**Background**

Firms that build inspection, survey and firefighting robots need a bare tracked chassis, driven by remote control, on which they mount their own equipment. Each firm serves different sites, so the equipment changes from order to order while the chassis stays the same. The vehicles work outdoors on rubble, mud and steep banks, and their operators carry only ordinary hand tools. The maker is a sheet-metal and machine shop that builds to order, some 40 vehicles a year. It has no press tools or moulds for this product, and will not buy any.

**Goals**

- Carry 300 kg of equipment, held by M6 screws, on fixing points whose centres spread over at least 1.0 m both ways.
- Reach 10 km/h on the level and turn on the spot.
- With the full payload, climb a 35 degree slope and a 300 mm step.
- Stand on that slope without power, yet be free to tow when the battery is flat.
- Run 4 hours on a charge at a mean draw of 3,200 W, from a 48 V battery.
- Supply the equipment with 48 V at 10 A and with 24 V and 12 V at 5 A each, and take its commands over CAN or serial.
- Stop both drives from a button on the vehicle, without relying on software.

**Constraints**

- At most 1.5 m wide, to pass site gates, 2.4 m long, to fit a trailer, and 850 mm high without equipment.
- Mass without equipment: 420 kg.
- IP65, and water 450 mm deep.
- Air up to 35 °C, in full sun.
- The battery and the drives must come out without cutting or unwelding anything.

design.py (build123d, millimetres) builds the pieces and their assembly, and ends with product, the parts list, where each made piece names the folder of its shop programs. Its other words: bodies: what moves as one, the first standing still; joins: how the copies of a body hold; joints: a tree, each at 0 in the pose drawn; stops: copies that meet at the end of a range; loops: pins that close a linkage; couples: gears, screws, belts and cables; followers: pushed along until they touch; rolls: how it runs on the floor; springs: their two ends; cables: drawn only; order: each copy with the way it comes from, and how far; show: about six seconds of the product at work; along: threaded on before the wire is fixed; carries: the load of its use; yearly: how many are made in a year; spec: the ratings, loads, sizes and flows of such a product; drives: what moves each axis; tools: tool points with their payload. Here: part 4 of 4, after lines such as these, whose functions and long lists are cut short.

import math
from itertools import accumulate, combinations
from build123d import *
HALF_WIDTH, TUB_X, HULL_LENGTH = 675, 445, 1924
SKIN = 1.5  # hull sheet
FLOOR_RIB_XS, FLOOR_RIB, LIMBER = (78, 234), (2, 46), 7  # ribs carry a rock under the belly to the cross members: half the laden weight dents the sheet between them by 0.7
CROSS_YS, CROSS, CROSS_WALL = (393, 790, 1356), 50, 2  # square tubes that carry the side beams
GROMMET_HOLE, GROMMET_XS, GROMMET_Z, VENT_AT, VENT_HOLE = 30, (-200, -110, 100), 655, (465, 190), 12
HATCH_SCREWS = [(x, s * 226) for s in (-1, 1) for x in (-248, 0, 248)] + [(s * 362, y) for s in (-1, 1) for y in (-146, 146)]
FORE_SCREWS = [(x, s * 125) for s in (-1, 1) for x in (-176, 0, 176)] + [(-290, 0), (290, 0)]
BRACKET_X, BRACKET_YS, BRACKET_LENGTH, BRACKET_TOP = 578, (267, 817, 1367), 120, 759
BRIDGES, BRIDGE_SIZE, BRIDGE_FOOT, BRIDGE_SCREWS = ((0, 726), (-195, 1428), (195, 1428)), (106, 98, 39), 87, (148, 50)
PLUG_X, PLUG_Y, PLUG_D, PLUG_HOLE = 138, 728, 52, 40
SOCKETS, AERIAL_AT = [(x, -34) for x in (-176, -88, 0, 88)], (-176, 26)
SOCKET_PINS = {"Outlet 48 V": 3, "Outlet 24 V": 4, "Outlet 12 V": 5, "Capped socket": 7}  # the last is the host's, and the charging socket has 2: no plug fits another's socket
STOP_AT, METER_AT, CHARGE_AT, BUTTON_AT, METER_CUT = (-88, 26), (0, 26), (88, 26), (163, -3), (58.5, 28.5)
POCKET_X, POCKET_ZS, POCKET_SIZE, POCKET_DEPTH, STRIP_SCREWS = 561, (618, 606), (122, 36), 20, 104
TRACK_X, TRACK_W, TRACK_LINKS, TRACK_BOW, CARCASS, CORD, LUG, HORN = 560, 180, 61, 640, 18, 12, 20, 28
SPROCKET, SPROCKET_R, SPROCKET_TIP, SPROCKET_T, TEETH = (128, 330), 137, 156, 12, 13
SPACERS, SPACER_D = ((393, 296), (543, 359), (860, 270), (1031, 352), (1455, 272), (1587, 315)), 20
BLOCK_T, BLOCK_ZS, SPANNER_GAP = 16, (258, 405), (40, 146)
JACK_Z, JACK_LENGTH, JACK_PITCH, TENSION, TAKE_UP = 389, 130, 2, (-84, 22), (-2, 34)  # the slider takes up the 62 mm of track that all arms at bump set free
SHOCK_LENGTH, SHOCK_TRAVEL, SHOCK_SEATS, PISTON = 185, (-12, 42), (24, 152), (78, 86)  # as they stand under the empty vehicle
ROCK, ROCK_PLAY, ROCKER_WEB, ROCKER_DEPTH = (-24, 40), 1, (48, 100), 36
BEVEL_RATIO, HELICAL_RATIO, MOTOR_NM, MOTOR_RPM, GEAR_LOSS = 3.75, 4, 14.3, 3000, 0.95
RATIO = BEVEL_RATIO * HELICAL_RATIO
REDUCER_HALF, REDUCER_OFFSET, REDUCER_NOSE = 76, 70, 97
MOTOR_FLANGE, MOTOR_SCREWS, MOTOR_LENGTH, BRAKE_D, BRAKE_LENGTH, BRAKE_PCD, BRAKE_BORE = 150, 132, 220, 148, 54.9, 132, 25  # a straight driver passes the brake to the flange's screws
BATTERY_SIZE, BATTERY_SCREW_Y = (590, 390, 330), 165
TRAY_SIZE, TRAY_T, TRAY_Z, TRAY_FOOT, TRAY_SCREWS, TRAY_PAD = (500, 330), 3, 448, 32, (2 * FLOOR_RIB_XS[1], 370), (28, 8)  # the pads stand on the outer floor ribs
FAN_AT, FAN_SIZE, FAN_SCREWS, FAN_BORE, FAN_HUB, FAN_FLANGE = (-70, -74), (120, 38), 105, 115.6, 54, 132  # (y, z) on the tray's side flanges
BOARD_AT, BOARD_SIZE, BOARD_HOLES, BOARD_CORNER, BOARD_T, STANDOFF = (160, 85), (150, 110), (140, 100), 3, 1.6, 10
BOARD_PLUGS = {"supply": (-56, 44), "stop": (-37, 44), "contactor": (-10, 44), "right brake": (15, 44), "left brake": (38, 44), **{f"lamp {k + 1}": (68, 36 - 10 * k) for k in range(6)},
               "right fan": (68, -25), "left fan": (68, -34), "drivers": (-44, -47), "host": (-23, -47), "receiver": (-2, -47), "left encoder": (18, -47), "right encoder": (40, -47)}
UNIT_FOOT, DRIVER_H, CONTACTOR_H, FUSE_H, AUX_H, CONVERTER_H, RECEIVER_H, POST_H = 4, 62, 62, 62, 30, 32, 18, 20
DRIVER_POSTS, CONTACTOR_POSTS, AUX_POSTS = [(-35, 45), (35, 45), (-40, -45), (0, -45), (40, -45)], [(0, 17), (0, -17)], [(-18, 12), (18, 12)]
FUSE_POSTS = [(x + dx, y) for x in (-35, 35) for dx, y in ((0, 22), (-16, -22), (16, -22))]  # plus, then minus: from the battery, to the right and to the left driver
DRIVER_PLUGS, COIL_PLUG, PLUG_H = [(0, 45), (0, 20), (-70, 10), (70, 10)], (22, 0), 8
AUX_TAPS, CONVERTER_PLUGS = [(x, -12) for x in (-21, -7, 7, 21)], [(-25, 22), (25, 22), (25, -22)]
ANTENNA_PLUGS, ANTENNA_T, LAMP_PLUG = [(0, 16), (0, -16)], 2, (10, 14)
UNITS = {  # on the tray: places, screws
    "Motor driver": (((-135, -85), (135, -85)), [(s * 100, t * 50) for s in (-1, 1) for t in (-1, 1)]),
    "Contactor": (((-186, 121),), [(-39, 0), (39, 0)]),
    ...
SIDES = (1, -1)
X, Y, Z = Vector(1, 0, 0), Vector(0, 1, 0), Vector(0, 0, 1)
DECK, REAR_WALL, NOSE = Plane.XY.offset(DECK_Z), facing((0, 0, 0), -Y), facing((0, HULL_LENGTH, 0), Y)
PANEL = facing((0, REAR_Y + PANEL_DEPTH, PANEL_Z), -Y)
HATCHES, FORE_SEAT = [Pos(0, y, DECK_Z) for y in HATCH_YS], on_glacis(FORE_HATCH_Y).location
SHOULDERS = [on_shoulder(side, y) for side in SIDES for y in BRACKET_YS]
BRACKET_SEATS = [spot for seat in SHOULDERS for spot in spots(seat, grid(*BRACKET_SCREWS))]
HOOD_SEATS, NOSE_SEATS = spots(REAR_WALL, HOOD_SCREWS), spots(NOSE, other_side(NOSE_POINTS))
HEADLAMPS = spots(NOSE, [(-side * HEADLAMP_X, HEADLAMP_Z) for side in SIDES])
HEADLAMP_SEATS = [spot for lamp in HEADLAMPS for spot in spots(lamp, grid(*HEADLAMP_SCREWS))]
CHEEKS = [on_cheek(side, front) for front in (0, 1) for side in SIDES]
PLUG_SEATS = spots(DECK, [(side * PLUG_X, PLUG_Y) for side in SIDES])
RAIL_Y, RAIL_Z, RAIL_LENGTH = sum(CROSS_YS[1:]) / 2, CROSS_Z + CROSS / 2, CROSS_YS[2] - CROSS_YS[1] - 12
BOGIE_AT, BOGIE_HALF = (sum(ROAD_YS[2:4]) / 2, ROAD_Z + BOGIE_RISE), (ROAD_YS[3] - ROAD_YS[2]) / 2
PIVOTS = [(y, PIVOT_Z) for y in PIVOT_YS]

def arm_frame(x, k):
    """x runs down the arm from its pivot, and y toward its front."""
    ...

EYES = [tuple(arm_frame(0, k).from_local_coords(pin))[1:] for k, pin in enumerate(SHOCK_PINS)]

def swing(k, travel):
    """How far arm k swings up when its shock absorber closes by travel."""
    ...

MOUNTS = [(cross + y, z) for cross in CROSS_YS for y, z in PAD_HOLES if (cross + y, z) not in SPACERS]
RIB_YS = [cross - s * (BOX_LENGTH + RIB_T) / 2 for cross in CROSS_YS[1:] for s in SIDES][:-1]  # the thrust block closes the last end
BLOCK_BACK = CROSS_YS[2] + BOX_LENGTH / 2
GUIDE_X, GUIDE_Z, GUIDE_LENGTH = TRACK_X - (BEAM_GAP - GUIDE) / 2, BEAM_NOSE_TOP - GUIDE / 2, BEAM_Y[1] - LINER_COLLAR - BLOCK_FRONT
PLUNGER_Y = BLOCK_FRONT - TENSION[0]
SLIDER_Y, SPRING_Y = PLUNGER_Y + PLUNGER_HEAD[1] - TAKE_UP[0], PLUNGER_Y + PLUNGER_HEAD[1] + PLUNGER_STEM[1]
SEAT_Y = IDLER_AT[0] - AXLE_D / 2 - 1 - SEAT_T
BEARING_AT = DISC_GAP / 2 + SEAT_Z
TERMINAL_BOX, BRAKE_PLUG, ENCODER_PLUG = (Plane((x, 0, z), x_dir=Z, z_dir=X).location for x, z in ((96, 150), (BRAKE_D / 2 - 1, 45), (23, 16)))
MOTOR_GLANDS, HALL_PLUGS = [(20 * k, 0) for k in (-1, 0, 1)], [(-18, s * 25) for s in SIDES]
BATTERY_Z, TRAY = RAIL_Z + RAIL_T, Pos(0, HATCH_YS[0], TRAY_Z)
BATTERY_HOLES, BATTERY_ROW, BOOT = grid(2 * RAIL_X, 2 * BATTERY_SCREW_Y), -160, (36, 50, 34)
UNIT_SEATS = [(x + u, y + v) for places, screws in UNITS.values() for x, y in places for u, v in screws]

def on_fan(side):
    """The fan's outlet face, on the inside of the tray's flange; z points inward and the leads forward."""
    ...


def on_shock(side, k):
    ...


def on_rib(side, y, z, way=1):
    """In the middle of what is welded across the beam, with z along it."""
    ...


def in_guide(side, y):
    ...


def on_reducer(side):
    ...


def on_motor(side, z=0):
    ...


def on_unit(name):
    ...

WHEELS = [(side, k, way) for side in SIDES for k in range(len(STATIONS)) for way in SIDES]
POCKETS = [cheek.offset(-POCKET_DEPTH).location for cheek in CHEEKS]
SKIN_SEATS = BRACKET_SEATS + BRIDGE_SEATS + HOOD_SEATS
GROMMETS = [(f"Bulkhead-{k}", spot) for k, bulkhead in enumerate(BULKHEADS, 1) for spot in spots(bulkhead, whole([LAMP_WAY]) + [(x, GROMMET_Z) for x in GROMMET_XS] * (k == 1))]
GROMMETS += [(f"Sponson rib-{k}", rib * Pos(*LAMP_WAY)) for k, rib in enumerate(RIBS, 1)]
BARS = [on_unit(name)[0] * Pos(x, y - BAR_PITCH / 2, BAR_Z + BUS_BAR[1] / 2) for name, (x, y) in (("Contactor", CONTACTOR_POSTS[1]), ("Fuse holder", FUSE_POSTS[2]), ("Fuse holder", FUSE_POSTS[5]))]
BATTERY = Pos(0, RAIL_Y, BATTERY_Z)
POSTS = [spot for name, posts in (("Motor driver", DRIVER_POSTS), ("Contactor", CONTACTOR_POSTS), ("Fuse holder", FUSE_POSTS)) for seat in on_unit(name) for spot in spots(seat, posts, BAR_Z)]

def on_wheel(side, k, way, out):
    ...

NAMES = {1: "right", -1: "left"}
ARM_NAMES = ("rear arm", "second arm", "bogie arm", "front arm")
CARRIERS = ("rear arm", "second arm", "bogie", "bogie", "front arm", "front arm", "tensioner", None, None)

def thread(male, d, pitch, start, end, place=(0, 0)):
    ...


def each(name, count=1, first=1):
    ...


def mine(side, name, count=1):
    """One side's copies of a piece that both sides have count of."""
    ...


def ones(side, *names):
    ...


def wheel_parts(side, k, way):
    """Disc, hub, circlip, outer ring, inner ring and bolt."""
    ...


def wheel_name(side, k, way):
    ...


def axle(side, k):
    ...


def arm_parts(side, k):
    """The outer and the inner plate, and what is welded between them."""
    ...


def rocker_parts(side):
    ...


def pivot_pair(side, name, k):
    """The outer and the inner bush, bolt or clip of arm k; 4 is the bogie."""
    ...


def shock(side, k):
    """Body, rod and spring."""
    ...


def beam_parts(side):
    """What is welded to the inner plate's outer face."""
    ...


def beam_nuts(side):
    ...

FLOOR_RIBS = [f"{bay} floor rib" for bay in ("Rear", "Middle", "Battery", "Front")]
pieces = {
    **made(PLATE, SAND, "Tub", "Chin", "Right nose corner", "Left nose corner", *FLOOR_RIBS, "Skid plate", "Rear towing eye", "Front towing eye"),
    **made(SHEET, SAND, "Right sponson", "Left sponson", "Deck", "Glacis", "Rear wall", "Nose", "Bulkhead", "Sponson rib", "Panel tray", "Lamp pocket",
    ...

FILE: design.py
pieces["Thrust block"]["threads"] = [thread(False, 16, JACK_PITCH, 0, BLOCK_T)]

# ---- what moves, and what holds it together
bodies, joints, stops, loops, couples, followers, springs = {"hull": ["Tub-1"]}, [], [], [], [], [], []
FORWARD = (-1, 0, 0)  # the axis about which a wheel turns to roll forward


def joint(name, on, copies, place, axis, kind="hinge", **more):
    bodies[name] = copies
    joints.append({"name": name, "type": kind, "on": on, "moves": name, "at": list(place), "axis": list(axis), **more})


def joined(how, first, others):
    return [[other, first, how] for other in others]


def stations_of(carrier):
    return [k for k, name in enumerate(CARRIERS) if name == carrier]


def fixed_wheel_parts(side, carrier):
    return [part for k in stations_of(carrier) for way in SIDES for part in wheel_parts(side, k, way)[4:]]


SPONSONS = ["Right sponson-1", "Left sponson-1"]
BAY_RIBS = [each(name, 2 * len(FLOOR_RIB_XS)) for name in FLOOR_RIBS]
TOWING = ["Rear towing eye-1", "Front towing eye-1"]
NOSE_CORNERS, JACKET = ["Right nose corner-1", "Left nose corner-1"], [*each("Jacket side", 2), *each("Jacket end", 2), "Jacket lid-1"]
# The skin's sheets meet corner to corner: the bead fills the vee between their cut edges and is ground round before coating. The rims of the openings are broken 0.3 by hand
# The corners of the panel tray and the lamp pockets, and the points where four sheets meet, are welded shut too
HULL_SEAMS = {
    "Tub-1": [*SPONSONS, "Rear wall-1", "Chin-1", *NOSE_CORNERS, *each("Cross member", 3), *each("Bulkhead", 2), *each("Drive doubler", 2), *sum(BAY_RIBS, []), *each("Skid plate", 2), *TOWING],
    "Chin-1": ["Nose-1", *NOSE_CORNERS, *BAY_RIBS[3], TOWING[1]],
    **{f"{name}-{rib}": [f"Tray pad-{pad + end}"] for end, name in enumerate(FLOOR_RIBS[:2]) for rib, pad in ((4, 1), (2, 3))},
    "Deck-1": [*SPONSONS, "Rear wall-1", "Glacis-1", *each("Bulkhead", 2), *each("Sponson rib", 2), *each("Coaming", 2), "Low bridge-1"],
    "Rear wall-1": [*SPONSONS, TOWING[0], "Panel tray-1", *each("Lamp pocket", 2), *each("Drive doubler", 2), *BAY_RIBS[0]],
    "Nose-1": [*SPONSONS, *NOSE_CORNERS, "Glacis-1", *each("Lamp pocket", 2, 3)],
    **{sponson: [*each("Bulkhead", 2), rib] for sponson, rib in zip(SPONSONS, each("Sponson rib", 2))},
    "Glacis-1": ["Fore coaming-1", "Nose bridge-1"],
    "Cross member-1": ["Mount pad-1", "Mount pad-4", TOWING[0], *each("Drive doubler", 2), *BAY_RIBS[0], *BAY_RIBS[1]],
    "Cross member-2": ["Mount pad-2", "Mount pad-5", "Bulkhead-1", *each("Battery rail", 2), *BAY_RIBS[1], *BAY_RIBS[2]],
    "Cross member-3": ["Mount pad-3", "Mount pad-6", TOWING[1], "Bulkhead-2", *each("Battery rail", 2), *BAY_RIBS[2], *BAY_RIBS[3]],
}
HULL_NUTS = each("Hull clinch nut", len(SKIN_SEATS + NOSE_SEATS))
DECK_NUTS, HOOD_NUTS, NOSE_NUTS = HULL_NUTS[:-len(HOOD_SEATS + NOSE_SEATS)], HULL_NUTS[-len(HOOD_SEATS + NOSE_SEATS):-len(NOSE_SEATS)], HULL_NUTS[-len(NOSE_SEATS):]
TRAY_NUTS = each("Small clinch nut", len(UNIT_SEATS))
joins = [
    *[seam for first, others in HULL_SEAMS.items() for seam in joined("weld", first, others)],
    # a clinch nut holds by the sheet that flows into its undercut, not by a tight fit
    *joined("press", "Deck-1", DECK_NUTS), *joined("press", "Rear wall-1", HOOD_NUTS), *joined("press", "Nose-1", NOSE_NUTS),
    *[seat for k, pocket in enumerate(each("Lamp pocket", 4)) for seat in joined("press", pocket, each("Lamp clinch nut", 2, 1 + 2 * k))],
    *joined("press", "Electronics tray-1", TRAY_NUTS + each("Standoff", 4)),
    *joined("snap", "Deck-1", each("Deck plug", 2)), ["Battery meter-1", "Panel tray-1", "snap"],
    *[[grommet, pocket, "snap"] for grommet, pocket in zip(each("Lamp grommet", 4), each("Lamp pocket", 4))],
    *[[grommet, host, "snap"] for grommet, (host, _) in zip(each("Cable grommet", len(GROMMETS)), GROMMETS)], *[[*pair, "snap"] for pair in zip(each("Vent", 2), SPONSONS)],
    *joined("glue", "Deck-1", each("Gasket", 2)), ["Fore gasket-1", "Glacis-1", "glue"], ["Antenna-1", "Deck plug-1", "glue"], *joined("glue", "Battery-1", JACKET),
]

for side, hand in NAMES.items():
    x = side * TRACK_X
    sprocket, layshaft, motor, screw, plunger, tensioner, bogie = (f"{hand} {name}" for name in ("sprocket", "layshaft", "motor", "tension screw", "plunger", "tensioner", "bogie"))
    shaft, rotor, slider, block, guide, backing = ones(side, "Drive shaft", "Motor rotor", "Slider", "Thrust block", "Guide tube", "Strap backing")
    boxes, ribs, spacers = mine(side, "Mount box", 2), mine(side, "Box rib", len(RIB_YS)), mine(side, "Spacer", len(SPACERS))
    joint(sprocket, "hull", [shaft, *ones(side, "Sprocket", "Hub spider", "Hub boss", "Hub washer", "Castle nut", "Split pin", "Reducer key", "Reducer output"),
                             *mine(side, "Hub key", 2), *mine(side, "Sprocket bolt", 3), *mine(side, "Drive bearing inner", 2)], (x, *SPROCKET), FORWARD)
    joint(layshaft, "hull", ones(side, "Reducer layshaft"), (on_reducer(side) * Pos(0, REDUCER_OFFSET)).position, X)
    joint(motor, "hull", [rotor, *ones(side, "Reducer input", "Brake disc", "Encoder disc")], on_motor(side).position, Y)
    joint(f"{hand} fan", "hull", ones(side, "Fan rotor"), (TRAY * on_fan(side)).position, X)
    couples += [{"follows": layshaft, "drive": sprocket, "ratio": HELICAL_RATIO, "between": ones(side, "Reducer layshaft", "Reducer output"), "unit": True},
                {"follows": motor, "drive": layshaft, "ratio": BEVEL_RATIO, "between": ones(side, "Reducer input", "Reducer layshaft"), "unit": True}]
    joins += [[*ones(side, "Hub spider", "Hub boss"), "weld"], [*ones(side, "Circlip", "Bearing housing"), "snap"], [*ones(side, "Shaft seal", "Bearing housing"), "press"],
              [*ones(side, "Encoder disc"), rotor, "press"],  # until the ram meets the tail's end
              *joined("press", shaft, mine(side, "Drive bearing inner", 2)), *joined("weld", *ones(side, "Inner plate"), beam_parts(side) + beam_nuts(side)),
              *joined("weld", boxes[0], ribs[:2]), [ribs[2], boxes[1], "weld"], [ribs[1], spacers[2], "weld"], [backing, spacers[4], "weld"],
              *joined("weld", block, [boxes[1], guide, backing, *ones(side, "Beam cover")]),
              *joined("weld", *ones(side, "Mount rib"), [spacers[0], *ones(side, "Mount foot", "Beam cover")]),
              [*ones(side, "Nipple nut"), guide, "weld"], [*ones(side, "Guide liner"), guide, "snap"], [*ones(side, "Wiper", "Guide liner"), "snap"],
              *joined("weld", slider, [*ones(side, "Spring seat"), axle(side, 6)]), [*ones(side, "Plunger pin", "Plunger"), "press"]]

    # The tension screw's head and lock nut stand above the beam, where a plain spanner has room. It is set until the slider stands 2 mm off the plunger's head, with the vehicle empty.
    joint(screw, "hull", ones(side, "Tension screw"), on_rib(side, BLOCK_BACK, JACK_Z).position, Y, "screw", pitch=JACK_PITCH, range=[360 * end / JACK_PITCH for end in TENSION])
    joint(plunger, "hull", ones(side, "Plunger", "Plunger pin"), in_guide(side, PLUNGER_Y).position, Y, "slide", range=list(TENSION))
    joint(tensioner, plunger, [slider, *ones(side, "Spring seat"), axle(side, 6), *fixed_wheel_parts(side, "tensioner")], in_guide(side, SLIDER_Y).position, Y, "slide", range=list(TAKE_UP), holds_by="load",
          after={screw: 360 * TENSION[0] / JACK_PITCH})  # the spring runs it out when the track is slack
    followers.append({"joint": plunger, "between": ones(side, "Plunger", "Tension screw"), "toward": -1})
    stops += [{"joint": screw, "at": 360 * TENSION[1] / JACK_PITCH, "between": ones(side, "Tension screw", "Lock nut")}]
    stops += [{"joint": tensioner, "at": end, "between": [slider, *ones(side, name)]} for end, name in zip(TAKE_UP, ("Plunger", "Plunger pin"))]
    springs.append({"copy": ones(side, "Tensioner spring")[0], "from": [plunger, list(in_guide(side, SPRING_Y).position)], "to": [tensioner, list(in_guide(side, SEAT_Y).position)]})

    for k, name in enumerate(ARM_NAMES):
        arm, (plates, between), (body, rod, spring), ends = f"{hand} {name}", arm_parts(side, k), shock(side, k), [swing(k, travel) for travel in SHOCK_TRAVEL]
        carried = ones(side, "Bogie pin") + pivot_pair(side, "Pivot bolt", 4) if k == 2 else fixed_wheel_parts(side, name)
        joint(arm, "hull", [*plates, *between, *pivot_pair(side, "Bush", k), mine(side, "Shock pin", 4)[k], *pivot_pair(side, "Eye clip", k), *carried], (x, *PIVOTS[k]), FORWARD, range=ends, holds_by="load")
        seat = on_shock(side, k)
        joint(arm + " shock", "hull", [body], seat.position, X)
        joint(arm + " shock rod", arm + " shock", [rod], seat.position, -seat.z_axis.direction, "slide", range=list(SHOCK_TRAVEL))
        loops.append({"between": [arm + " shock rod", arm], "at": [x, *EYES[k]], "axis": list(X)})
        stops += [{"joint": arm, "at": end, "between": [rod, body]} for end in ends]
        springs.append({"copy": spring, **{end: [on, list((seat * Pos(0, 0, z)).position)] for end, on, z in zip(("from", "to"), (arm + " shock", arm + " shock rod"), SHOCK_SEATS)}})
        joins += [seam for plate in plates for seam in joined("weld", plate, between)] + joined("press", between[0], pivot_pair(side, "Bush", k))
        joins += joined("snap", mine(side, "Shock pin", 4)[k], pivot_pair(side, "Eye clip", k))

    plates, between = rocker_parts(side)
    joint(bogie, f"{hand} bogie arm", [*plates, *between, *pivot_pair(side, "Bush", 4), *fixed_wheel_parts(side, "bogie")], (x, *BOGIE_AT), X, range=list(ROCK), holds_by="load",
          after={f"{hand} bogie arm": swing(2, SHOCK_TRAVEL[1])})  # it rocks as far at any height of the arm, where the ground lets it
    stops += [{"joint": bogie, "at": end, "between": [plates[0], bar]} for end, bar in zip(ROCK[::-1], mine(side, "Bogie stop", 2))]
    joins += [seam for plate in plates for seam in joined("weld", plate, between)] + joined("press", between[0], pivot_pair(side, "Bush", 4))

for side, k, way in WHEELS:
    disc, hub, clip, ring = wheel_parts(side, k, way)[:4]
    joint(wheel_name(side, k, way), f"{NAMES[side]} {CARRIERS[k]}" if CARRIERS[k] else "hull", [disc, hub, clip, ring], on_wheel(side, k, way, BEARING_AT).position, FORWARD)
    couples.append({"follows": wheel_name(side, k, way), "drive": f"{NAMES[side]} sprocket", "between": [disc, *ones(side, "Sprocket")], "belt": ones(side, "Track")[0]})
    joins += [[hub, disc, "press"], [ring, hub, "press"], [clip, hub, "snap"]]


# ---- order of assembly
def put(copies, way=Z, travel=40):
    return {"put": [copies] if isinstance(copies, str) else copies, "from": list(way), "travel": travel}


def led(copies, *moves):
    return {"put": copies, "path": [list(move) for move in moves]}


def built(name, first, *steps):
    return {"group": name, "steps": [{"put": [first] if isinstance(first, str) else first}, *steps]}


def normal(seat):
    return (seat.location if isinstance(seat, Plane) else seat).z_axis.direction


def pocket_steps(k):
    return [built(f"pocket {k + 1}", f"Lamp pocket-{k + 1}", put(each("Lamp clinch nut", 2, 1 + 2 * k), -normal(CHEEKS[k]), 10)), put(f"@pocket {k + 1}", -normal(CHEEKS[k]))]


def wheel_steps(side, stations, ways=SIDES):
    steps = []
    for way in ways:
        wheels = {wheel_name(side, k, way): wheel_parts(side, k, way) for k in stations}
        steps += [built(name, parts[0], put(parts[1], side * way * X), put(parts[3:5], -side * way * X), put(parts[2], -side * way * X, 25)) for name, parts in wheels.items()]
        steps += [put(["@" + name for name in wheels], side * way * X, 45), put([parts[5] for parts in wheels.values()], side * way * X, 25)]
    return steps


def weldment_steps(side, plates, between, k):
    out, (outer, inner) = side * X, pivot_pair(side, "Bush", k)
    return [plates[1], *[put(part, out, 160) for part in between], put(plates[0], out, 100), put(outer, out, 20), put(inner, -out, 20)]


def arm_steps(side, k):
    name, out, steps = f"{NAMES[side]} {ARM_NAMES[k]}", side * X, weldment_steps(side, *arm_parts(side, k), k)
    if k == 2:
        outer, inner = pivot_pair(side, "Pivot bolt", 4)
        steps += [built(f"{NAMES[side]} bogie", *weldment_steps(side, *rocker_parts(side), 4)), put(f"@{NAMES[side]} bogie", Vector(0, *BOGIE_AT) - Vector(0, *PIVOTS[2]), 100),
                  put(ones(side, "Bogie pin"), out, 65), put(outer, out, 30), put(inner, -out, 30)]
    steps += [built(f"{name} shock", shock(side, k), put(mine(side, "Shock sleeve", 4)[k], out, 65)), put(f"@{name} shock", -normal(on_shock(side, k)), 60),
              put(mine(side, "Shock pin", 4)[k], out, 65), put(pivot_pair(side, "Eye clip", k), -arm_frame(0, k).y_dir, 35)]
    return [built(name, *steps), put("@" + name, out, 170)]


def running_gear_steps(side):
    hand, out, pivot_bolts = NAMES[side], side * X, [pivot_pair(side, "Pivot bolt", k) for k in range(4)]
    return [
        built(f"{hand} beam", ones(side, "Inner plate"), put(beam_nuts(side), -out, 10), *[put(part, out, 160) for part in beam_parts(side) + ones(side, "Strap backing")],
              put(ones(side, "Nipple nut"), -Z, 10), put(ones(side, "Grease nipple"), -Z, 10),
              built(f"{hand} liner", ones(side, "Guide liner"), put(ones(side, "Wiper"), Y, 10)), put(f"@{hand} liner", Y, GUIDE_LENGTH + 10),
              put(mine(side, "Pivot pin", 4), out), put([pair[1] for pair in pivot_bolts], -out, 30),
              built(f"{hand} tension screw", ones(side, "Tension screw"), put(ones(side, "Lock nut"), Y, 120)), led([f"@{hand} tension screw"], (BLOCK_BACK - PLUNGER_Y - 1) * Y, 60 * Z),
              built(f"{hand} tensioner", ones(side, "Slider"), put(ones(side, "Spring seat"), Y, 50), put(axle(side, 6), out, 120), put(ones(side, "Tensioner spring"), -Y, 310),
                    put(ones(side, "Plunger"), -Y, 65), put(ones(side, "Plunger pin"), out, 55), *wheel_steps(side, [6])),
              put(f"@{hand} tensioner", Y, 240), *wheel_steps(side, (7, 8), [-1])),
        put(f"@{hand} beam", out, 250), put(mine(side, "Mount screw", len(MOUNTS)), out, 75),
        *[step for k in range(4) for step in arm_steps(side, k)],
        put(ones(side, "Outer plate"), out, 60), put([pair[0] for pair in pivot_bolts], out, 30), put(mine(side, "Beam screw", len(SPACERS)) + mine(side, "Shock screw", 4), out, 85),
        put(ones(side, "Strap"), out, 10), put(mine(side, "Strap screw", 4), out, 20), *wheel_steps(side, range(6)), *wheel_steps(side, (7, 8), [1]),
    ]


def drive_steps(side):
    hand, out, rings = NAMES[side], side * X, list(zip(mine(side, "Drive bearing inner", 2), mine(side, "Drive bearing outer", 2)))
    return [
        # the encoder is pressed on while the motor's drive end is free to stand on the anvil, so that no bearing takes the force
        built(f"{hand} motor", ones(side, "Motor stator", "Motor rotor"), put(ones(side, "Brake body", "Brake disc"), Y, 90), put(mine(side, "Brake screw", 3), Y, 85),
              put(ones(side, "Encoder body", "Encoder disc"), Y, 25), put(each("Unit screw", 2, len(UNIT_SEATS) + 1 + 2 * (side < 0)), Y, 15)),
        built(f"{hand} drive", ones(side, "Reducer case", "Reducer output", "Reducer layshaft", "Reducer input"), put(f"@{hand} motor", Y, 60), put(mine(side, "Motor screw", 4), Y, 30)),
        # it is built on the bench, lowered through the rear hatch with its tail up, led over the floor rib and swung down about its output
        led([f"@{hand} drive"], -34 * out, 44 * Z, -76 * out, 12 * Z, 128 * Y, 420 * Z) | {"turn": {"at": [0, *SPROCKET], "axis": list(X), "angle": 35}},
        built(f"{hand} shaft", ones(side, "Drive shaft"), put(list(rings[0]), -out, 130), put(ones(side, "Bearing sleeve"), out, 145), put(list(rings[1]), out, 115)),
        built(f"{hand} housing", ones(side, "Bearing housing"), put(f"@{hand} shaft", -out, 170), put(ones(side, "Circlip"), -out, 110), put(ones(side, "Shaft seal"), out, 90),
              put(ones(side, "Housing O-ring"), -out, 110), put(ones(side, "Reducer key"), Y, 10)),
        put(f"@{hand} housing", out, 110), put(mine(side, "Bonded seal", 6), out, 5), put(mine(side, "Housing screw", 6), out, 40),
        built(f"{hand} sprocket", ones(side, "Hub boss"), put(ones(side, "Hub spider"), out), put(ones(side, "Sprocket"), out), put(mine(side, "Sprocket bolt", 3), out, 30)),
        *[put(key, way * Y, 10) for key, way in zip(mine(side, "Hub key", 2), SIDES)], put(f"@{hand} sprocket", out, 80), put(ones(side, "Hub washer"), out, 30),
        put(ones(side, "Castle nut"), out, 25), put(ones(side, "Split pin"), Y, 45),
    ]


PANEL_DEVICES = [*(f"{name}-1" for name in SOCKET_PINS), "Panel antenna-1", "Charge socket-1", "Power button-1", "Battery meter-1"]
BUTTON_SCREWS, FOOT_SCREWS, HATCH_BOLTS = each("Button screw", len(SKIN_SEATS + HEADLAMP_SEATS + NOSE_SEATS)), len(BRACKET_SEATS) // 2, 2 * len(HATCH_SCREWS)
# Hull, beams, arms and hubs are all welded and coated before anything is screwed or pressed to them but the clinch nuts; each is built where it is needed here
order = [
    {"put": ["Tub-1"]}, put(each("Cross member", 3), X, 1000), put(each("Skid plate", 2), -Z),
    put(each("Drive doubler", 2) + each("Battery rail", 2) + sum(BAY_RIBS, []) + TOWING, Z, 300), put(each("Tray pad", 4), Z, 300),
    *[put(mine(side, "Mount pad", 3) + [f"{NAMES[side].capitalize()} sponson-1"], side * X) for side in SIDES], put(each("Bulkhead", 2) + each("Sponson rib", 2), Z, 360),

    built("rear wall", "Rear wall-1", put(HOOD_NUTS, Y, 20), put("Panel tray-1", Y), *pocket_steps(0), *pocket_steps(1)), put("@rear wall", -Y, 80),
    put(NOSE_CORNERS, Y, 160), put("Chin-1", Y, 60),
    built("nose", "Nose-1", put(NOSE_NUTS, -Y, 20), *pocket_steps(2), *pocket_steps(3)), put("@nose", Y, 160),
    built("deck", "Deck-1", *[put(DECK_NUTS[k * FOOT_SCREWS:(k + 1) * FOOT_SCREWS], -normal(seat), 20) for k, seat in enumerate((SHOULDERS[0], SHOULDERS[-1], DECK))]),
    put("@deck", Z, 80), put("Glacis-1", Z, 80), put([*each("Coaming", 2), "Fore coaming-1", "Low bridge-1", "Nose bridge-1"]),
    *[put(grommet, normal(spot), 10) for grommet, (_, spot) in zip(each("Cable grommet", len(GROMMETS)), GROMMETS)], put(each("Vent", 2), -Z, 10),
    *[step for side in SIDES for step in drive_steps(side) + running_gear_steps(side)],
    {"put": each("Track", 2), "in_place": "wound"},  # endless, and levered over the wheels with the idler run back
    put(PANEL_DEVICES, -Y, 50), put(["Stop button-1", "Stop button head-1"], -Y, 50), led(each("Panel nut", len(SOCKETS) + 4), 145 * Y, 180 * Z),
    *[put(copies, normal(cheek), 35) for k, cheek in enumerate(CHEEKS, 1) for copies in (f"Lamp grommet-{k}", [f"Strip lamp-{k}", f"Strip lamp LEDs-{k}"], each("Lamp screw", 2, 2 * k - 1))],
    *[built(f"{hand} headlamp", ones(side, "Headlamp", "Headlamp LEDs"), put(ones(side, "Headlamp gasket"), Y, 10)) for side, hand in NAMES.items()],
    *[led([f"@{hand} headlamp"], -200 * Y, -200 * side * X, 220 * Z) for side, hand in NAMES.items()], put(each("Headlamp strip", 4), Y, 10), put(BUTTON_SCREWS[len(SKIN_SEATS):], Y, 15),
    built("electronics", "Electronics tray-1", put(TRAY_NUTS + each("Standoff", 4), -Z, 15), put([copy for name, (places, _) in UNITS.items() for copy in each(name, len(places))] + ["Main board-1"], Z, 20),
          put(each("Unit screw", len(UNIT_SEATS)) + each("Board screw", 4), Z, 15), put(each("Bus bar", len(BARS)), Z, 20), put(each("Post nut", len(POSTS)), Z, 15),
          *[step for side in SIDES for step in (put(ones(side, "Fan frame", "Fan rotor"), -Z, 150), put(mine(side, "Fan screw", 4), side * X, 15))]),
    put("@electronics", Z, 480), put(each("Tray screw", 4), Z, 15),
    built("battery", "Battery-1", *[put(panel, way) for panel, way in zip(JACKET, (X, -X, Y, -Y, Z))]), put("@battery", Z, 420), put(each("Battery screw", 4), Z, 20),
    built("aerial", "Deck plug-1", put("Antenna-1", -Z, 15)),
    put([*each("Gasket", 2), "Fore gasket-1", "@aerial", "Deck plug-2"], Z, 20), put([*each("Hatch", 2), "Fore hatch-1"], Z, 20),
    put(each("Hatch screw", HATCH_BOLTS), Z, 20), put(each("Hatch screw", len(FORE_SCREWS), HATCH_BOLTS + 1), normal(FORE_SEAT), 20),
    put(each("Shoulder bracket", len(SHOULDERS)) + each("Bridge bracket", len(BRIDGES)), Z, 20), put("Hood-1", -Y, 20),
    *[put(BUTTON_SCREWS[k * FOOT_SCREWS:min((k + 1) * FOOT_SCREWS, len(SKIN_SEATS))], normal(seat), 15) for k, seat in enumerate((SHOULDERS[0], SHOULDERS[-1], DECK, REAR_WALL))],
]


# ---- wiring
def lead(d, colour, *points):
    """A cable through points on the hull, which ends as an arc would."""
    points = [Vector(*p) for p in points]
    chords = [(b - a).normalized() for a, b in zip(points, points[1:])]
    ways = [(a + b).normalized() for a, b in zip(chords, chords[1:])]
    ways = [chords[0] * (2 * chords[0].dot(ways[0])) - ways[0], *ways, chords[-1] * (2 * chords[-1].dot(ways[-1])) - ways[-1]]
    return {"d": d, "finish": f"{colour} rubber", "through": [["hull", list(p), list(way)] for p, way in zip(points, ways)]}


def arch(d, colour, a, b, rise):
    return lead(d, colour, a, ((a.X + b.X) / 2, (a.Y + b.Y) / 2, max(a.Z, b.Z) + rise), b)


def on(seat, *point):
    return (seat * Pos(*point)).position


def plug(name):
    return on(TRAY * Pos(*BOARD_AT), *BOARD_PLUGS[name], STANDOFF - TRAY_T + BOARD_T + 6)


def to_panel(d, start, place, depth, z):
    """Up, and over the motor drivers to the back of a panel device."""
    end = on(PANEL, *place, -depth)
    return lead(d, "black", start, (start.X, start.Y - 15, 545), (start.X + (end.X - start.X) / 4, start.Y - 90, z - 15), (end.X + (start.X - end.X) / 6, 190, z), (end.X, end.Y + 40, end.Z), end)


def to_battery(d, start, dx):
    """From the back of a panel device, over the tray and through the bulkhead."""
    x = GROMMET_XS[2] + dx
    return lead(d, "black", start, (start.X, 130, start.Z + 5), (x, 500, GROMMET_Z), (x, CROSS_YS[1], GROMMET_Z), CHARGE + (dx, 0, 0))


def from_battery(colour, start, post):
    return lead(19, colour, start, (start.X, CROSS_YS[1], GROMMET_Z), (start.X, CROSS_YS[1] - 60, GROMMET_Z - 8), post + (0, 75, 45), post)


(CONTACTOR,), (FUSE,), (AUX,), (RAIL_24,), (RAIL_12,), (RECEIVER,) = (on_unit(name) for name in list(UNITS)[1:])
DRIVERS = dict(zip((-1, 1), on_unit("Motor driver")))
PLUS, MINUS, CHARGE = (on(BATTERY, x, BATTERY_ROW - BOOT[1] / 2, BATTERY_SIZE[2] + BOOT[2] / 2) for x in GROMMET_XS)
_, RIGHT_FEED, _, MINUS_BAR, RIGHT_RETURN, _ = (on(FUSE, *post, FUSE_H + POST_H) for post in FUSE_POSTS)
CONTACT_IN = on(CONTACTOR, *CONTACTOR_POSTS[0], CONTACTOR_H + POST_H)
(AUX_PLUS, AUX_MINUS), TAPS = (on(AUX, *post, AUX_H + POST_H) for post in AUX_POSTS), [on(AUX, *tap, AUX_H + PLUG_H) for tap in AUX_TAPS]
(IN_24, OUT_24, OUTLET_24), (IN_12, _, OUTLET_12) = ([on(rail, *place, CONVERTER_H + PLUG_H) for place in CONVERTER_PLUGS] for rail in (RAIL_24, RAIL_12))
BUS = {side: [on(driver, *place, DRIVER_H + PLUG_H) for place in DRIVER_PLUGS[:2]] for side, driver in DRIVERS.items()}
DECK_AERIAL, PANEL_AERIAL = (on(RECEIVER, *place, RECEIVER_H + PLUG_H) for place in ANTENNA_PLUGS)

# Rails:  48 V 600 A, from the battery's own fuse and contactor, on 120 mm2 to the drive contactor, by a bus bar to the fuse holder, and back from its minus bar on 120 mm2.
#         The power button switches the battery's contactor, so that nothing outside the pack is live when it is off; the service plug is pulled for work inside.
#         48 V 300 A, from a fuse of its own to each motor driver and back: by two bus bars to the left one, on 50 mm2 with angled lugs to the right one.
#         48 V 45 A, by 10 mm2 from ahead of the drive contactor to the blade fuse block; from there, on two cores, 10 A each to both converters and the meter, and 15 A to the 48 V outlet, on 1.5 mm2 with insulation for 105 C.
#         24 V 15 A, converter: main board (fuse 10 A) and the 24 V outlet (fuse 7.5 A).  12 V 10 A, converter: the 12 V outlet.
#         5 V 1 A and 3.3 V, made on the main board: encoders, receiver, transceivers and controller.
# Loads:  each motor, 105 A, 270 A peak: its driver, by three 50 mm2 phases and a lead for Hall sensors and thermistor. CAN and enable run from "drivers" to one driver and on to the other.
#         each brake, 1.7 A: the board's "right brake" or "left brake" switch.  Contactor coil 0.5 A, precharge relay and auxiliary contact: "contactor".
#         six lamps, 2.5 A: "lamp 1" to "lamp 6", with a plug at each end.  Each fan, 0.3 A: "right fan" or "left fan".  Only plugs that do the same job fit each other's sockets.
#         each encoder: "right encoder" or "left encoder".  Receiver: "receiver", and a coaxial lead to each antenna.  The socket for CAN and serial: "host".
#         stop button: "stop"; one contact carries the 24 V of contactor, precharge relay and both brakes, the other the drivers' enable.
#         charging socket, 30 A: 6 mm2 to the battery's fused charging port.
# Heat:   at 3200 W drives and brake coils lose 640 W. The skin sheds 36 W/K standing and 49 moving, and each reducer 2.5 W/K through its doubler and housing.
#         After 4 hours the hull's air stands 14 to 18 K over the day's in shade and up to 30 K in sun, and the motors, in the fans' stream (12 W/K each), 23 K over that.
#         The battery (95 kJ/K, 45 W of its own) takes only 1.7 W/K through its jacket, and ends 9 K over the day's air in shade and 12 K in sun; its board charges it only under 45 C.
#         Full rated power holds for half an hour; then the drivers derate.
cables = [
    from_battery("red", PLUS, CONTACT_IN), from_battery("black", MINUS, MINUS_BAR),
    *[arch(13, colour, start, on(DRIVERS[1], *post, DRIVER_H + POST_H), rise) for colour, start, post, rise in zip(("red", "black"), (RIGHT_FEED, RIGHT_RETURN), DRIVER_POSTS, (75, 55))],
    arch(7, "red", CONTACT_IN, AUX_PLUS, 6), arch(7, "black", MINUS_BAR, AUX_MINUS, 6),
    arch(6, "black", TAPS[2], IN_24, 35), arch(6, "black", TAPS[3], IN_12, 22), arch(6, "black", OUT_24, plug("supply"), 50),
    arch(6, "black", plug("contactor"), on(CONTACTOR, *COIL_PLUG, CONTACTOR_H + PLUG_H), 90), arch(3, "black", plug("receiver"), on(RECEIVER, 0, 0, RECEIVER_H + PLUG_H), 40),
    arch(5, "grey", plug("drivers"), BUS[1][0], 25), arch(5, "grey", BUS[1][1], BUS[-1][1], 45),
    to_panel(6, TAPS[0], SOCKETS[0], 30, 610), to_panel(5, OUTLET_24, SOCKETS[1], 30, 600), to_panel(5, OUTLET_12, SOCKETS[2], 30, 600), to_panel(5, plug("host"), SOCKETS[3], 30, 600),
    to_panel(6, plug("stop"), STOP_AT, 46, 645), to_panel(4, TAPS[1], METER_AT, 20, 660), to_panel(2, PANEL_AERIAL, AERIAL_AT, 22, 630),
    lead(2, "black", DECK_AERIAL, DECK_AERIAL + (10, 15, 110), (PLUG_X, 670, 660), on(PLUG_SEATS[0], 0, 0, -25), on(PLUG_SEATS[0], 0, 0, -5)),
    to_battery(10, on(PANEL, *CHARGE_AT, -34), -4), to_battery(4, on(PANEL, *BUTTON_AT, -36), 6),
]
for side, hand in NAMES.items():
    driver, terminals, rear, front = DRIVERS[side], on_motor(side) * TERMINAL_BOX, POCKETS[side < 0], POCKETS[2 + (side < 0)]
    phases = [on(driver, *post, DRIVER_H + POST_H) for post in DRIVER_POSTS[2:]]
    hall, fan, lamp_end = on(driver, *DRIVER_PLUGS[2 + (side > 0)], DRIVER_H + PLUG_H), on(TRAY * on_fan(side), 0, -FAN_SIZE[0] / 2, 2), 1.5 - LAMP_PLUG[1]
    rises = [[plug(name), plug(name) + (10 * side, 10, 100)] for name in (f"lamp {k + 3 * (side < 0)}" for k in (1, 2, 3))]
    sponson = [(110 + 190 * side, 560, 630), (side * 500, 650, 615), *[(side * POCKET_X, y, POCKET_ZS[1]) for y in (CROSS_YS[1], RAIL_Y, CROSS_YS[2])]]
    cables += [
        *[arch(13, colour, post, on(terminals, *gland, PLUG_H), 50 + 16 * k) for k, (colour, post, gland) in enumerate(zip(("yellow", "green", "blue"), phases[::-side], MOTOR_GLANDS))],
        arch(5, "grey", hall, on(terminals, *HALL_PLUGS[side < 0], PLUG_H), 30),
        arch(5, "black", plug(f"{hand} brake"), on(on_motor(side, MOTOR_LENGTH) * BRAKE_PLUG, 0, 0, PLUG_H), 110 - 50 * side),
        arch(5, "grey", plug(f"{hand} encoder"), on(on_motor(side, MOTOR_LENGTH + BRAKE_LENGTH) * ENCODER_PLUG, 0, 0, PLUG_H), 120 - 45 * side),
        lead(3, "black", fan, fan + (0, 25, 2), (side * 262, 420, 400), (side * 265, 425, 480), (90 + 155 * side, 430, 545 - 35 * side), plug(f"{hand} fan")),
        lead(4, "black", *rises[0], (60 + 280 * side, 440, 640), (side * 535, 360, 612), (side * POCKET_X, BRACKET_YS[0], POCKET_ZS[1]), on(rear, 0, 0, -110), on(rear, 0, 0, -40), on(rear, 0, 0, lamp_end)),
        lead(4, "black", *rises[1], *sponson, on(front, 0, 0, -150), on(front, 0, 0, -40), on(front, 0, 0, lamp_end)),
        lead(4, "black", *rises[2], *sponson, (side * 450, 1620, 595), on(HEADLAMPS[side < 0], 0, 0, -120), on(HEADLAMPS[side < 0], 0, 0, -SKIN - 45 - LAMP_PLUG[1])),
    ]

# It takes the 300 mm step empty and 250 mm laden. On 35 degrees the load's centre lies no higher than the brackets; each 50 mm above them costs about a degree.
PAYLOAD, SPROCKET_NM, RUN = 300, MOTOR_NM * RATIO * GEAR_LOSS, 1000
PEAK_NM, RUN_TURN = 2.5 * SPROCKET_NM, math.degrees(RUN / (SPROCKET_R + CORD))
SHOW_BUMP = {f"{hand} {name}": value for hand in NAMES.values() for name, value in (*((arm, swing(k, 0.65 * SHOCK_TRAVEL[1])) for k, arm in enumerate(ARM_NAMES)), ("tensioner", TAKE_UP[1] / 4))}

product = {
    "name": "Tracked UGV chassis",
    "yearly": 40,
    "pieces": pieces,
    "bodies": bodies,
    "joins": joins,
    "joints": joints,
    "stops": stops,
    "loops": loops,
    "couples": couples,
    "followers": followers,
    "springs": springs,
    "rolls": {"along": list(Y), "wheels": [[wheel_name(side, 0, 1), wheel_parts(side, 0, 1)[0]] for side in SIDES], "driven_by": wheel_name(1, 0, 1)},
    "drives": [{"joint": f"{hand} sprocket", "by": ones(side, "Motor stator", "Motor rotor"), "rated": round(SPROCKET_NM), "peak": round(PEAK_NM),
                "speed": 6 * MOTOR_RPM / RATIO, "brake": True} for side, hand in NAMES.items()],
    "tools": [{"on": "Deck-1", "at": [0, BRACKET_YS[1], BRACKET_TOP], "payload_kg": PAYLOAD}],  # the middle of a load on the six shoulder brackets
    "carries": [{"on": each("Shoulder bracket", len(SHOULDERS)), "newtons": round(9.81 * PAYLOAD)}],
    "cables": cables,
    "order": order,
    "show": [
        {"light": True, "seconds": 0.5},
        {"move": {"right sprocket": RUN_TURN, "left sprocket": RUN_TURN}, "seconds": 2},
        {"move": SHOW_BUMP, "seconds": 0.7},
        {"move": dict.fromkeys(SHOW_BUMP, 0), "seconds": 0.7},
        {"move": {"right sprocket": 0, "left sprocket": 0}, "seconds": 2},
    ],
    "spec": {"size": [2 * HALF_WIDTH, 2100, 760], "grams": 420000, "volts": 48, "watts": 3200, "ip": 65, "run_hours": 4,
             "loads": [{"joint": "right sprocket", "newton_metres": round(PEAK_NM)}]},
}
